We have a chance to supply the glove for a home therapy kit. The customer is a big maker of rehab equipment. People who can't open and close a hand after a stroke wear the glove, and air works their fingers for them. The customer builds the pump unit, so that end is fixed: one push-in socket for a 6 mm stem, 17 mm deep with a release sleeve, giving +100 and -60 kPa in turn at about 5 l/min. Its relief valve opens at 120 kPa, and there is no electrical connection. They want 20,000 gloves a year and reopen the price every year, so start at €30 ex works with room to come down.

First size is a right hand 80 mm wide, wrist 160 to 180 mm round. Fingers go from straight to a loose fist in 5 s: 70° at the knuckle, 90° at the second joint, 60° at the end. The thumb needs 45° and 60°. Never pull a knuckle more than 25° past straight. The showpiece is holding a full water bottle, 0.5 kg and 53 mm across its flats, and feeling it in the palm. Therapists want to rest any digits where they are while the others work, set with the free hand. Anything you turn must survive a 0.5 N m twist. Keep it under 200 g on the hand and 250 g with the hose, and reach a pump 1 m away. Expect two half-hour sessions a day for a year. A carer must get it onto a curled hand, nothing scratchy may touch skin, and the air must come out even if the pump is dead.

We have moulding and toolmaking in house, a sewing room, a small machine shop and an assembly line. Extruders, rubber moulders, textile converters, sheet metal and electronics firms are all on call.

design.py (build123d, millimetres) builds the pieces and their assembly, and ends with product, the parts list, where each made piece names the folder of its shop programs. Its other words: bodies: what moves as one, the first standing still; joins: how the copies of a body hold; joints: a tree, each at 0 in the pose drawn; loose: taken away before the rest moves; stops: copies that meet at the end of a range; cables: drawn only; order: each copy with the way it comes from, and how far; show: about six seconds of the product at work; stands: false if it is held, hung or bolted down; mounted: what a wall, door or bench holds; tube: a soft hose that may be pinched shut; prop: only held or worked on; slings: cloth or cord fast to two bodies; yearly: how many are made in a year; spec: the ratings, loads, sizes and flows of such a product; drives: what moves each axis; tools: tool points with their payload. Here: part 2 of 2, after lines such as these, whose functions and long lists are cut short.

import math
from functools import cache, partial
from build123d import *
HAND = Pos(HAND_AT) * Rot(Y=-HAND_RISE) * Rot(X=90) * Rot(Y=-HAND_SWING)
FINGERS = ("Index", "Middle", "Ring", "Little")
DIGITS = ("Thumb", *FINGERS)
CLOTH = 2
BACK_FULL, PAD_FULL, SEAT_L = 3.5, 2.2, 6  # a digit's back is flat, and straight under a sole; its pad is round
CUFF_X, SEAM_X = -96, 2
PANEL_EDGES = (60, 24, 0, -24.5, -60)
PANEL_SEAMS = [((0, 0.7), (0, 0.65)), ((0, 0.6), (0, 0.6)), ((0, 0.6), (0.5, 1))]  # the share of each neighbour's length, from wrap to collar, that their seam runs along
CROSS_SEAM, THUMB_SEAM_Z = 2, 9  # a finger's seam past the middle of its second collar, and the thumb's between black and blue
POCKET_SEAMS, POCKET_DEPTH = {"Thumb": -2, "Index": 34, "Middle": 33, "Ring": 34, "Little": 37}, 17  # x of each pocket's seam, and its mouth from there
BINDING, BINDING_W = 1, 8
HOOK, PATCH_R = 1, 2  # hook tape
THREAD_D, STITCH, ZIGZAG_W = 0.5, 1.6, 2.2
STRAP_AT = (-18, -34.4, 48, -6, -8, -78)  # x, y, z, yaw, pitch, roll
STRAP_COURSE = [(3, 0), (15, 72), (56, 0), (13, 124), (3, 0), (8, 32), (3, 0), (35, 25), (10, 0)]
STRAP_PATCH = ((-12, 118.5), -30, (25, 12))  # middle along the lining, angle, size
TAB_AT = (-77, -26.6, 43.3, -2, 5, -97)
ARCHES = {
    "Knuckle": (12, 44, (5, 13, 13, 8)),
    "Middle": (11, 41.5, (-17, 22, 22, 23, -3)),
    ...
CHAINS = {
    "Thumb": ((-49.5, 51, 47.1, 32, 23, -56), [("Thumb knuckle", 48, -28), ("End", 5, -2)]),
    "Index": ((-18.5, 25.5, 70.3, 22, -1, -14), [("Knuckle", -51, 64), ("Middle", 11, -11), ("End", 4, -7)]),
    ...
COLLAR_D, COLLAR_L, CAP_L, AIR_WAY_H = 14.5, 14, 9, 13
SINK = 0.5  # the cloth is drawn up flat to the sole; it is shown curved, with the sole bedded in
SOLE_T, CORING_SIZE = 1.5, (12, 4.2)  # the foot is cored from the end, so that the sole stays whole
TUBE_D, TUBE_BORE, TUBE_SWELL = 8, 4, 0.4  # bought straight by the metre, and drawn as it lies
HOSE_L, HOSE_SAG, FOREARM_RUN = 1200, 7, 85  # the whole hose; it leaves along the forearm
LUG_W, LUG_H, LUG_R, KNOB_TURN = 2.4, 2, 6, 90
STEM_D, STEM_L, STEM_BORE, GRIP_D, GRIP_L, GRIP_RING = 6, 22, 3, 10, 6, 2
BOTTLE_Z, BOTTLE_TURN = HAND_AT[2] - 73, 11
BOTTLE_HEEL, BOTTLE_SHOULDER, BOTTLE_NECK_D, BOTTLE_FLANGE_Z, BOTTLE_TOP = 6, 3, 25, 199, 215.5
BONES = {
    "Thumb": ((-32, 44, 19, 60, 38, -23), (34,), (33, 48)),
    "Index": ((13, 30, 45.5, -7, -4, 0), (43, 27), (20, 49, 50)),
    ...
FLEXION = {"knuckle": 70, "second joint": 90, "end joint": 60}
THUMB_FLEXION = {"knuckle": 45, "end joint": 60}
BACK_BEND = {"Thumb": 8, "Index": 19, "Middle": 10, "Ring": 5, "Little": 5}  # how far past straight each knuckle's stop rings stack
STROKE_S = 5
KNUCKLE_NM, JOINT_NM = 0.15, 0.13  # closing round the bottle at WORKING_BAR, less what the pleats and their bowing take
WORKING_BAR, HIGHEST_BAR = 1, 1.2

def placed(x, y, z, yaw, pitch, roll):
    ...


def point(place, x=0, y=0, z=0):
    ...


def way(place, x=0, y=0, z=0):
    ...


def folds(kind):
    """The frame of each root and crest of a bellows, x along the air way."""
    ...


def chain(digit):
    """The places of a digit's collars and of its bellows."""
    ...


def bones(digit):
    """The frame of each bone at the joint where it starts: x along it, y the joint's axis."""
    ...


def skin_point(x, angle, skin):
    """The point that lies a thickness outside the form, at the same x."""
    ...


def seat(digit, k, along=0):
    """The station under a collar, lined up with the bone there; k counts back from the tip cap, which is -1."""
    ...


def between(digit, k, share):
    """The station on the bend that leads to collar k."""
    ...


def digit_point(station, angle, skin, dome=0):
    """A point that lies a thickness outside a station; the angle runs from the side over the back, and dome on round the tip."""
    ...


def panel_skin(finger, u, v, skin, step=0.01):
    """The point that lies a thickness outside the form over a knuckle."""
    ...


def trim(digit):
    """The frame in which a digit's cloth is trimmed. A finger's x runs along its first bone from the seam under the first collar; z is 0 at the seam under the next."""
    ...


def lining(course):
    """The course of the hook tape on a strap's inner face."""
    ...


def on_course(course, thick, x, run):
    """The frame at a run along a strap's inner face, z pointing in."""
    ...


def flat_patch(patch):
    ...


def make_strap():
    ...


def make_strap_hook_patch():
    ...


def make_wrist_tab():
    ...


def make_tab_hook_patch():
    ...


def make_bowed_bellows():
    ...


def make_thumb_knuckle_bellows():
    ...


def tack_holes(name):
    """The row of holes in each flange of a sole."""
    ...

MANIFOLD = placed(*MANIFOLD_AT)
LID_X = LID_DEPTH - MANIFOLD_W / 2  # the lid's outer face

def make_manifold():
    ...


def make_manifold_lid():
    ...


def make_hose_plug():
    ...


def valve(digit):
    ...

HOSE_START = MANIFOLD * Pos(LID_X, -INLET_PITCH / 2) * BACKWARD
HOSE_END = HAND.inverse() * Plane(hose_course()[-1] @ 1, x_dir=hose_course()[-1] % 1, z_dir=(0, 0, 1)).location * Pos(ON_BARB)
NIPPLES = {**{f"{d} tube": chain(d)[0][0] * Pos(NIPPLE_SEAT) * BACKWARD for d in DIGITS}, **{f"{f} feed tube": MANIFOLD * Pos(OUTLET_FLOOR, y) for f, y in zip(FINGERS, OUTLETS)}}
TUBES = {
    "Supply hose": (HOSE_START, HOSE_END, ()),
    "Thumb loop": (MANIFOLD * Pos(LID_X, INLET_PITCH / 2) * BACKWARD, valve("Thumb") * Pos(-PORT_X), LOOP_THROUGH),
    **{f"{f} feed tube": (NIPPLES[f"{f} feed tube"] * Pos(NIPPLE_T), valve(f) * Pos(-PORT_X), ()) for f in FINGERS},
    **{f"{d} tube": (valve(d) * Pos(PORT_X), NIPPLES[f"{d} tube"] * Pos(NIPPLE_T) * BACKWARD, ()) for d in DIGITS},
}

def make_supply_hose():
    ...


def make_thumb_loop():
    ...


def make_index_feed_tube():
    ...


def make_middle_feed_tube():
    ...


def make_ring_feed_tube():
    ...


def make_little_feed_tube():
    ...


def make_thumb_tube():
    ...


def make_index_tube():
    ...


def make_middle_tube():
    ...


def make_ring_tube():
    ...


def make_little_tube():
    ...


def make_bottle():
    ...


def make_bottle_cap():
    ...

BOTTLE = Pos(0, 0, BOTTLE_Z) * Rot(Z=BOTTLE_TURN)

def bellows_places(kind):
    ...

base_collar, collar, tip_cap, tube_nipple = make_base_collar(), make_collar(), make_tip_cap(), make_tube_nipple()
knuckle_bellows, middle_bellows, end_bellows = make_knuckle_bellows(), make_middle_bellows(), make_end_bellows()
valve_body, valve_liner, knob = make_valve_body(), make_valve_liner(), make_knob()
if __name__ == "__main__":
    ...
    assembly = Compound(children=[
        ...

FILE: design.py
        HAND * placed(*STRAP_AT) * make_strap(),  # Strap-1
        HAND * placed(*STRAP_AT) * Pos(Z=HOOK) * make_strap_hook_patch(),  # Strap hook patch-1
        HAND * placed(*TAB_AT) * make_wrist_tab(),  # Wrist tab-1
        HAND * placed(*TAB_AT) * Pos(Z=HOOK) * make_tab_hook_patch(),  # Tab hook patch-1
        *[HAND * chain(d)[0][0] * base_collar for d in DIGITS],  # Base collar
        *[HAND * place * collar for d in DIGITS for place in chain(d)[0][1:-1]],  # Collar
        *[HAND * place * tube_nipple for place in NIPPLES.values()],  # Tube nipple
        *[HAND * chain(d)[0][-1] * tip_cap for d in DIGITS],  # Tip cap
        *[place * knuckle_bellows for place in bellows_places("Knuckle")],  # Knuckle bellows
        *[place * middle_bellows for place in bellows_places("Middle")],  # Middle bellows
        *[place * end_bellows for place in bellows_places("End")],  # End bellows
        bellows_places("Bowed")[0] * make_bowed_bellows(),  # Bowed bellows-1
        bellows_places("Thumb knuckle")[0] * make_thumb_knuckle_bellows(),  # Thumb knuckle bellows-1
        *[HAND * valve(d) * valve_body for d in DIGITS],  # Valve body
        *[HAND * valve(d) * knob for d in DIGITS],  # Knob
        *[HAND * valve(d) * valve_liner for d in DIGITS],  # Valve liner
        HAND * MANIFOLD * make_manifold(),  # Manifold-1
        HAND * MANIFOLD * Pos(LID_X) * make_manifold_lid(),  # Manifold lid-1
        HAND * HOSE_END * make_hose_plug(),  # Hose plug-1
        HAND * TUBES["Supply hose"][0] * make_supply_hose(),  # Supply hose-1
        HAND * TUBES["Thumb loop"][0] * make_thumb_loop(),  # Thumb loop-1
        HAND * TUBES["Index feed tube"][0] * make_index_feed_tube(),  # Index feed tube-1
        HAND * TUBES["Middle feed tube"][0] * make_middle_feed_tube(),  # Middle feed tube-1
        HAND * TUBES["Ring feed tube"][0] * make_ring_feed_tube(),  # Ring feed tube-1
        HAND * TUBES["Little feed tube"][0] * make_little_feed_tube(),  # Little feed tube-1
        HAND * TUBES["Thumb tube"][0] * make_thumb_tube(),  # Thumb tube-1
        HAND * TUBES["Index tube"][0] * make_index_tube(),  # Index tube-1
        HAND * TUBES["Middle tube"][0] * make_middle_tube(),  # Middle tube-1
        HAND * TUBES["Ring tube"][0] * make_ring_tube(),  # Ring tube-1
        HAND * TUBES["Little tube"][0] * make_little_tube(),  # Little tube-1
        BOTTLE * make_bottle(),  # Bottle-1
        BOTTLE * Pos(Z=BOTTLE_FLANGE_Z + 1) * make_bottle_cap(),  # Bottle cap-1
    ])


# ---------------------------------------------------------------- the product

def at(place, x=0, y=0, z=0):
    return [round(v, 3) for v in point(HAND * place, x, y, z)]


def toward(place, x=0, y=0, z=0):
    return [round(v, 5) for v in way(HAND * place, x, y, z)]


def numbered(names):
    return [f"{name}-{names[:k + 1].count(name)}" for k, name in enumerate(names)]


def shared_out(copies, counts):
    copies = iter(copies)
    return {d: [next(copies) for _ in range(count)] for d, count in zip(DIGITS, counts)}


SECTIONS = [len(CHAINS[d][1]) for d in DIGITS]
BELLOWS = shared_out(numbered([f"{kind} bellows" for d in DIGITS for kind, _, _ in CHAINS[d][1]]), SECTIONS)
COLLARS = shared_out(numbered([name for n in SECTIONS for name in ("Base collar", *["Collar"] * (n - 1), "Tip cap")]), [n + 1 for n in SECTIONS])
NIPPLE = dict(zip(NIPPLES, numbered(["Tube nipple"] * len(NIPPLES))))
CLOTHS = {"Thumb": ["Thumb root-1", "Thumb tip-1"], **{f: [f"{f} {name}-1" for name in ("panel", "sleeve", "tip")] for f in FINGERS}}
LINKS = {d: ["hand"] + [f"{d.lower()} {name} link" for name in (("first", "tip") if d == "Thumb" else ("first", "second", "tip"))] for d in DIGITS}
AXES = {d: {f"{d.lower()} {name}": full for name, full in (THUMB_FLEXION if d == "Thumb" else FLEXION).items()} for d in DIGITS}
GRIP = {d: BONES[d][2] for d in DIGITS}
ORIGIN = Location()

bodies, joins, joints, drives, slings, flows, feet, steps = {"hand": []}, [], [], [], [], [], [], []
for n, d in enumerate(DIGITS, 1):
    collars, places = chain(d)
    for k, (name, full) in enumerate(AXES[d].items()):
        fixed, moving = LINKS[d][k:k + 2]
        bodies[fixed].append(BELLOWS[d][k])
        bodies[moving] = [COLLARS[d][k + 1], CLOTHS[d][k]]
        # The pivot is the wearer's joint, and a digit's joints share one air line, so they cannot be driven apart
        joints.append({"name": name, "type": "hinge", "on": fixed, "moves": moving, "at": at(bones(d)[k]), "axis": toward(bones(d)[k], y=1),
                       "range": [-GRIP[d][k] - (0 if k else BACK_BEND[d]), full - GRIP[d][k]], "flexes": CLOTHS[d][k]})
        # The drive has no fixed and moving half: the bellows lengthens and the cloth under it cannot.
        # Less the pleats' spring, vacuum opens the grip with 0.10 to 0.14 N m and holds the straight joint with 0.08 to 0.12; 0.05 N m or more is left to close it at full flexion
        rated = JOINT_NM if k else KNUCKLE_NM
        drives.append({"joint": name, "by": [BELLOWS[d][k], CLOTHS[d][k]], "rated": rated, "peak": round(rated * HIGHEST_BAR / WORKING_BAR, 2), "speed": full / STROKE_S})
        slings.append([BELLOWS[d][k], fixed, moving])
        joins += [[BELLOWS[d][k], collar_copy, "press"] for collar_copy in COLLARS[d][k:k + 2]]
        joins += [[COLLARS[d][k + 1], copy, "sew"] for copy in CLOTHS[d][k:k + 2]]  # tacked on both sides, a sole bridges the seam under it
        joins.append([CLOTHS[d][k], CLOTHS[d][k - 1] if k else "Back wrap-1", "sew"])
    bodies[LINKS[d][-1]].append(f"{d} pocket-1")
    joins += [[f"{d} pocket-1", copy, "sew"] for copy in CLOTHS[d][-2:]]
    slings.append([f"{d} pocket-1", *LINKS[d][-2:]])
    tap, liner = f"{d.lower()} valve", f"Valve liner-{n}"
    feed = "Thumb loop-1" if d == "Thumb" else f"{d} feed tube-1"
    bodies[f"{d.lower()} knob"] = [f"Knob-{n}"]
    joints.append({"name": tap, "type": "hinge", "on": "hand", "moves": f"{d.lower()} knob", "at": at(valve(d)), "axis": toward(valve(d), z=1), "range": [0, KNOB_TURN],
                   "holds_by": [liner, f"Knob-{n}"]})
    nipple, outlet = NIPPLE[f"{d} tube"], NIPPLE.get(f"{d} feed tube", "Manifold lid-1")
    joins += [[COLLARS[d][0], "Back wrap-1", "sew"], [nipple, COLLARS[d][0], "glue"], [f"{d} tube-1", nipple, "press"], [f"{d} tube-1", f"Valve body-{n}", "press"],
              [feed, f"Valve body-{n}", "press"], [feed, outlet, "press"], [liner, f"Valve body-{n}", "press"], [f"Knob-{n}", f"Valve body-{n}", "snap"]]
    flows.append({"of": "air", "bar": HIGHEST_BAR, "in": at(HOSE_END, x=GRIP_L + STEM_L - 1), "out": at(collars[-1]), "open": {tap: 0}, "shut": {tap: KNOB_TURN}, "bore": 2})

    feet += [{"group": f"{d.lower()} base", "steps": [{"put": [COLLARS[d][0]]}, {"put": [nipple], "from": toward(collars[0], x=-1), "travel": 10}]},
             *[{"put": [copy], "from": toward(place, z=1), "travel": 20} for copy, place in zip([f"@{d.lower()} base", *COLLARS[d][1:]], collars)]]
    # The sewn collars fix each bellows' place. It is wetted with alcohol, squeezed short, pushed home at both ends and turned until it lies easy
    steps += [*[{"put": [copy], "from": toward(place * folds(kind)[len(folds(kind)) // 2], z=1), "travel": 25} for copy, place, (kind, _, _) in zip(BELLOWS[d], places, CHAINS[d][1])],
              {"put": [f"{d} tube-1"], "from": toward(collars[0], x=-1), "travel": 10},
              {"group": tap, "steps": [{"put": [f"Valve body-{n}"]}, *[{"put": [copy], "from": toward(valve(d), z=1), "travel": 20} for copy in (liner, f"Knob-{n}")]]},
              {"put": [f"@{tap}"], "from": toward(valve(d), x=-1), "travel": 10}]

OPEN = {name: -GRIP[d][k] for d in DIGITS for k, name in enumerate(AXES[d])}
CLOSED = dict.fromkeys(OPEN, 0)
OUTLET_NIPPLES = [NIPPLE[f"{f} feed tube"] for f in FINGERS]
RESTING = [f"{d.lower()} valve" for d in FINGERS[1:]]


def thread(colour, stitches):
    """A seam's thread through its stitches, each a body and a point of the hand's frame."""
    ahead = [b[1] - a[1] for a, b in zip(stitches[:1] + stitches[:-1], stitches[1:] + stitches[-1:])]
    return {"d": THREAD_D, "finish": colour, "through": [[body, at(ORIGIN, *p), toward(ORIGIN, *w)] for (body, p), w in zip(stitches, ahead)]}


def zero_of(path, measure, low, high):
    """The point of a path at which a measure rises through zero."""
    for _ in range(10):
        low, high = ((low + high) / 2, high) if measure(path((low + high) / 2)) < 0 else (low, (low + high) / 2)
    return path(low)


def zigzag(body, points, across):
    return [(body, p + across * (k % 2 - 0.5) * ZIGZAG_W) for k, p in enumerate(points)]


def black_seams():
    """Across the back and over the thumb, on each side of a collar, and round the cuff."""
    skin, along = CLOTH + THREAD_D / 2, Vector(1, 0, 0)

    def on_thumb(angle, share):
        return digit_point(between("Thumb", -2, share) if share < 1 else seat("Thumb", -2, (share - 1.5) * SEAT_L), angle, skin)

    over_thumb = [[zero_of(partial(on_thumb, 90 + sense * a), lambda p: THUMB_SEAM_Z - p.Z, 0.5, 2) for a in range(44, 91, 6)] for sense in (-1, 1)]
    return [*[zigzag("hand", [skin_point(SEAM_X - ZIGZAG_W, a, skin) for a in range(*span, 3)], along) for span in ((51, 76), (103, 151))],
            zigzag("hand", [skin_point(CUFF_X + BINDING_W / 2, a, skin + BINDING) for a in range(-144, 187, 5)], along),
            *[zigzag(LINKS["Thumb"][1], points, Vector(0, 0, 1)) for points in over_thumb]]


def box_stitch():
    rim = flat_patch(STRAP_PATCH).outer_wire().offset_2d(-THREAD_D)
    count = 2 * round(rim.length / STITCH / 2)
    frames = [placed(*STRAP_AT) * Pos(Z=HOOK) * on_course(lining(STRAP_COURSE), HOOK, p.X, p.Y) for p in (rim @ (k / count) for k in range(count + 1))]
    return [("hand", point(f, z=(k % 2 - 0.5) * THREAD_D - HOOK - CLOTH)) for k, f in enumerate(frames)]


def overlock(digit):
    """The seam of a pocket: up one edge of the digit, round its tip and down the other."""
    skin, count, (near, far), local = CLOTH + THREAD_D / 2, 15, LINKS[digit][-2:], Plane(trim(digit)).to_local_coords
    edge = [] if digit == "Thumb" else [(near, between(digit, -2, k / 20), 0) for k in range(11, 21)] + [(near, seat(digit, -2, -STITCH), 0), (near, seat(digit, -2), 0)]
    edge += [(near, seat(digit, -2, STITCH), 0), *[(far if 2 * k > count else near, between(digit, -1, k / count), 0) for k in range(count + 1)]]
    edge += [(far, seat(digit, -1, -STITCH), 0), *[(far, seat(digit, -1), dome) for dome in range(0, 85, 6)]]

    def past_seam(p):
        return max(local(p).X - POCKET_SEAMS[digit], local(p).Z) + (len(stitches) % 2 - 0.5) * ZIGZAG_W

    stitches = []
    for sense, places in ((1, edge), (-1, edge[::-1])):
        for body, station, dome in places:
            def round_side(angle):
                return digit_point(station, 90 + sense * angle, skin, dome)
            if past_seam(round_side(-180)) < 0 < past_seam(round_side(0)):
                stitches.append((body, zero_of(round_side, past_seam, -180, 0)))
    return stitches


def blind_stitch(k, count=14):
    """The seam between a panel and the next, from the wrap to the web, sunk in their edges."""
    stitches = []
    for n in range(count + 1):
        side = n % 2
        finger, (first, last), edge = FINGERS[k + side], PANEL_SEAMS[k][side], PANEL_EDGES[k + 1] + (0.5 - side) * ZIGZAG_W
        across = partial(panel_skin, finger, v=first + (last - first) * n / count, skin=CLOTH / 2)
        stitches.append((LINKS[finger][2 * n > count], zero_of(across, lambda p: edge - point(trim(finger).inverse(), *p).Y, 0.5 - side / 2, 1 - side / 2)))
    return stitches


def bar_tacks(digit):
    """The thread of each flange: up through a hole, across the flange, and down through the next into the cloth."""
    heights = SINK - CLOTH - AIR_WAY_H, SOLE_T + THREAD_D / 2 - AIR_WAY_H
    return [[(body, point(place, x, y, z)) for n, (x, y) in enumerate(row) for z in heights[::(-1) ** n]]
            for body, place, copy in zip(LINKS[digit], chain(digit)[0], COLLARS[digit]) for row in tack_holes(copy.split("-")[0])]


def made(names, material, finish, **more):
    return {name: {"folder": name.lower().replace(" ", "_"), "material": material, "finish": finish, **more} for name in names}


BLACK_CLOTH, BLUE_CLOTH, BLUE_THREAD = "#141416 fabric", "#1f5fbf fabric", "#7fb2f0 fabric"
product = {
    "name": "Pneumatic hand rehabilitation glove",
    "yearly": 20000,
    "pieces": {
        **made(["Back wrap", "Palm wrap", "Cuff binding", "Wrist tab", "Strap hook patch", "Tab hook patch"], "fabric", BLACK_CLOTH),
        **made(["Strap"], "fabric", BLUE_CLOTH),
        **made(["Thumb root"], "fabric", BLACK_CLOTH, flexible=True),
        **made(["Thumb tip", *[copy[:-2] for f in FINGERS for copy in CLOTHS[f]], *[f"{d} pocket" for d in DIGITS]], "fabric", BLUE_CLOTH, flexible=True),
        **made([f"{kind} bellows" for kind in ARCHES], "TPE", "#232325 rubber"),
        **made(["Base collar", "Collar", "Tip cap", "Tube nipple"], "ABS", "#111113 plastic"),
        **made(["Valve body"], "PP", "#111113 plastic"),
        **made(["Knob"], "acetal (POM)", "#ff8a2a plastic"),
        **made(["Manifold", "Manifold lid"], "ABS", "#efe9e6 plastic"),
        **made(["Hose plug"], "acetal (POM)", "#efe9e6 plastic"),
        **made(["Valve liner"], "rubber NBR", "black rubber"),
        **{name: {"bought": f"silicone tube {TUBE_D} x {TUBE_BORE}, cut {f'{HOSE_L} long ' * (name == 'Supply hose')}for the {name.lower()}", "material": "silicone", "finish": "#98979a rubber", "tube": TUBE_D} for name in TUBES},
        "Bottle": {"bought": "PET water bottle 0.45 l with cap", "material": "PET", "finish": "clear", "grams": 22, "prop": True},
        "Bottle cap": {"bought": "PET water bottle 0.45 l with cap", "material": "HDPE", "finish": "white plastic", "grams": 2, "prop": True},
    },
    "bodies": {**bodies, "bottle": ["Bottle-1", "Bottle cap-1"]},
    "joins": joins + [
        ["Palm wrap-1", "Back wrap-1", "sew"], ["Cuff binding-1", "Back wrap-1", "sew"], ["Cuff binding-1", "Palm wrap-1", "sew"],
        # Each strap is sewn at one end; its hook patch grips the wrap's loops, which no join names
        ["Strap-1", "Back wrap-1", "sew"], ["Strap hook patch-1", "Strap-1", "sew"], ["Wrist tab-1", "Back wrap-1", "sew"], ["Tab hook patch-1", "Wrist tab-1", "sew"],
        ["Manifold lid-1", "Manifold-1", "weld"],  # ultrasonic; the lid is drawn lying on the energy director, before this melts
        *[[copy, "Manifold-1", "glue"] for copy in OUTLET_NIPPLES],
        ["Supply hose-1", "Manifold lid-1", "press"], ["Supply hose-1", "Hose plug-1", "press"],
    ],
    # The bottle doesn't lie there: the digits grip it, and another hand takes it out
    "joints": joints + [{"name": "bottle", "type": "slide", "on": "hand", "moves": "bottle", "at": [0, 0, BOTTLE_Z], "axis": [0, 0, 1], "range": [0, 160], "loose": True}],
    "stops": [{"joint": f"{d.lower()} valve", "at": end, "between": [f"Knob-{n}", f"Valve body-{n}"]} for n, d in enumerate(DIGITS, 1) for end in (0, KNOB_TURN)],
    "slings": slings,
    "drives": drives,
    # Supply: the glove has no electric part. Its pump unit stands on the table and is left out; it is taken to give +100 and -60 kPa at 5 l/min in turn,
    # through the hose to the manifold, and on through one hand valve to each digit's chain. Its relief valve opens at HIGHEST_BAR.
    # Pulling the plug vents every open digit; a shut one stays as it is until its knob is turned back.
    "cables": [thread(BLUE_THREAD, box_stitch()), *[thread(BLUE_THREAD, overlock(d)) for d in DIGITS], *[thread(BLACK_CLOTH, seam) for seam in black_seams()],
               *[thread(BLUE_CLOTH, blind_stitch(k)) for k in range(len(PANEL_SEAMS))], *[thread(BLACK_CLOTH, row) for d in DIGITS for row in bar_tacks(d)]],
    "tools": [{"on": COLLARS[d][-1], "at": at(ORIGIN, *seat(d, -1)[0].origin), "payload_kg": 0.1} for d in DIGITS],  # an estimate: each digit's share of a full bottle
    "order": [
        {"put": ["Back wrap-1"]},
        *[{"put": [copy], "from": toward(ORIGIN, z=-1), "travel": 30} for copy in ("Palm wrap-1", *CLOTHS["Thumb"])],
        {"put": ["Cuff binding-1"], "from": toward(ORIGIN, x=-1), "travel": 15},
        {"group": "tab", "steps": [{"put": ["Wrist tab-1"]}, {"put": ["Tab hook patch-1"], "from": toward(ORIGIN, z=1), "travel": 10}]},
        {"put": ["@tab"], "from": toward(ORIGIN, y=-1, z=-2), "travel": 30},
        *[{"put": [copy], "from": toward(ORIGIN, x=1), "travel": 30} for f in FINGERS[::-1] for copy in CLOTHS[f]],
        *feet,
        *[{"put": [f"{d} pocket-1"], "from": toward(bones(d)[-2], x=-1, z=-1), "travel": 15} for d in DIGITS],
        {"group": "strap", "steps": [{"put": ["Strap-1"]}, {"put": ["Strap hook patch-1"], "from": toward(ORIGIN, y=-1), "travel": 20}]},
        {"put": ["@strap"], "from": toward(ORIGIN, y=1), "travel": 30},
        *steps,
        *[{"put": [f"{f} feed tube-1"], "from": toward(valve(f), x=-1), "travel": 10} for f in FINGERS],
        {"group": "manifold", "steps": [{"put": ["Manifold-1"]}, {"put": ["Manifold lid-1"], "from": toward(MANIFOLD, x=-1), "travel": 10},
                                        {"put": OUTLET_NIPPLES, "from": toward(MANIFOLD, x=1), "travel": 10}]},
        {"put": ["@manifold"], "from": toward(MANIFOLD, x=-1), "travel": 10},
        {"put": ["Thumb loop-1"], "from": toward(ORIGIN, *(way(MANIFOLD, x=-1) + way(valve("Thumb"), x=-1))), "travel": 10},
        {"put": ["Supply hose-1"], "from": toward(HOSE_START, x=1), "travel": 15},
        {"put": ["Hose plug-1"], "from": toward(HOSE_END, x=1), "travel": 15},
        {"put": ["Bottle-1", "Bottle cap-1"], "from": [0, 0, 1], "travel": 160},
    ],
    "show": [
        {"move": OPEN, "seconds": 1.3},
        {"move": dict.fromkeys(RESTING, KNOB_TURN), "seconds": 0.6},
        {"move": {name: 0 for d in DIGITS[:2] for name in AXES[d]}, "seconds": 1},
        {"move": OPEN, "seconds": 1},
        {"move": dict.fromkeys(RESTING, 0), "seconds": 0.6},
        {"move": CLOSED, "seconds": 1.5},
    ],
    "spec": {
        "grams": 170 + 52,
        "flows": flows,
        "loads": [{"in": "Manifold-1", "bar": HIGHEST_BAR}, {"joint": "index valve", "newton_metres": 0.5}],  # two fingers' full twist on a knob's stop
    },
    "stands": False,
    "mounted": ["Back wrap-1"],  # it isn't bolted down but worn on a hand
}
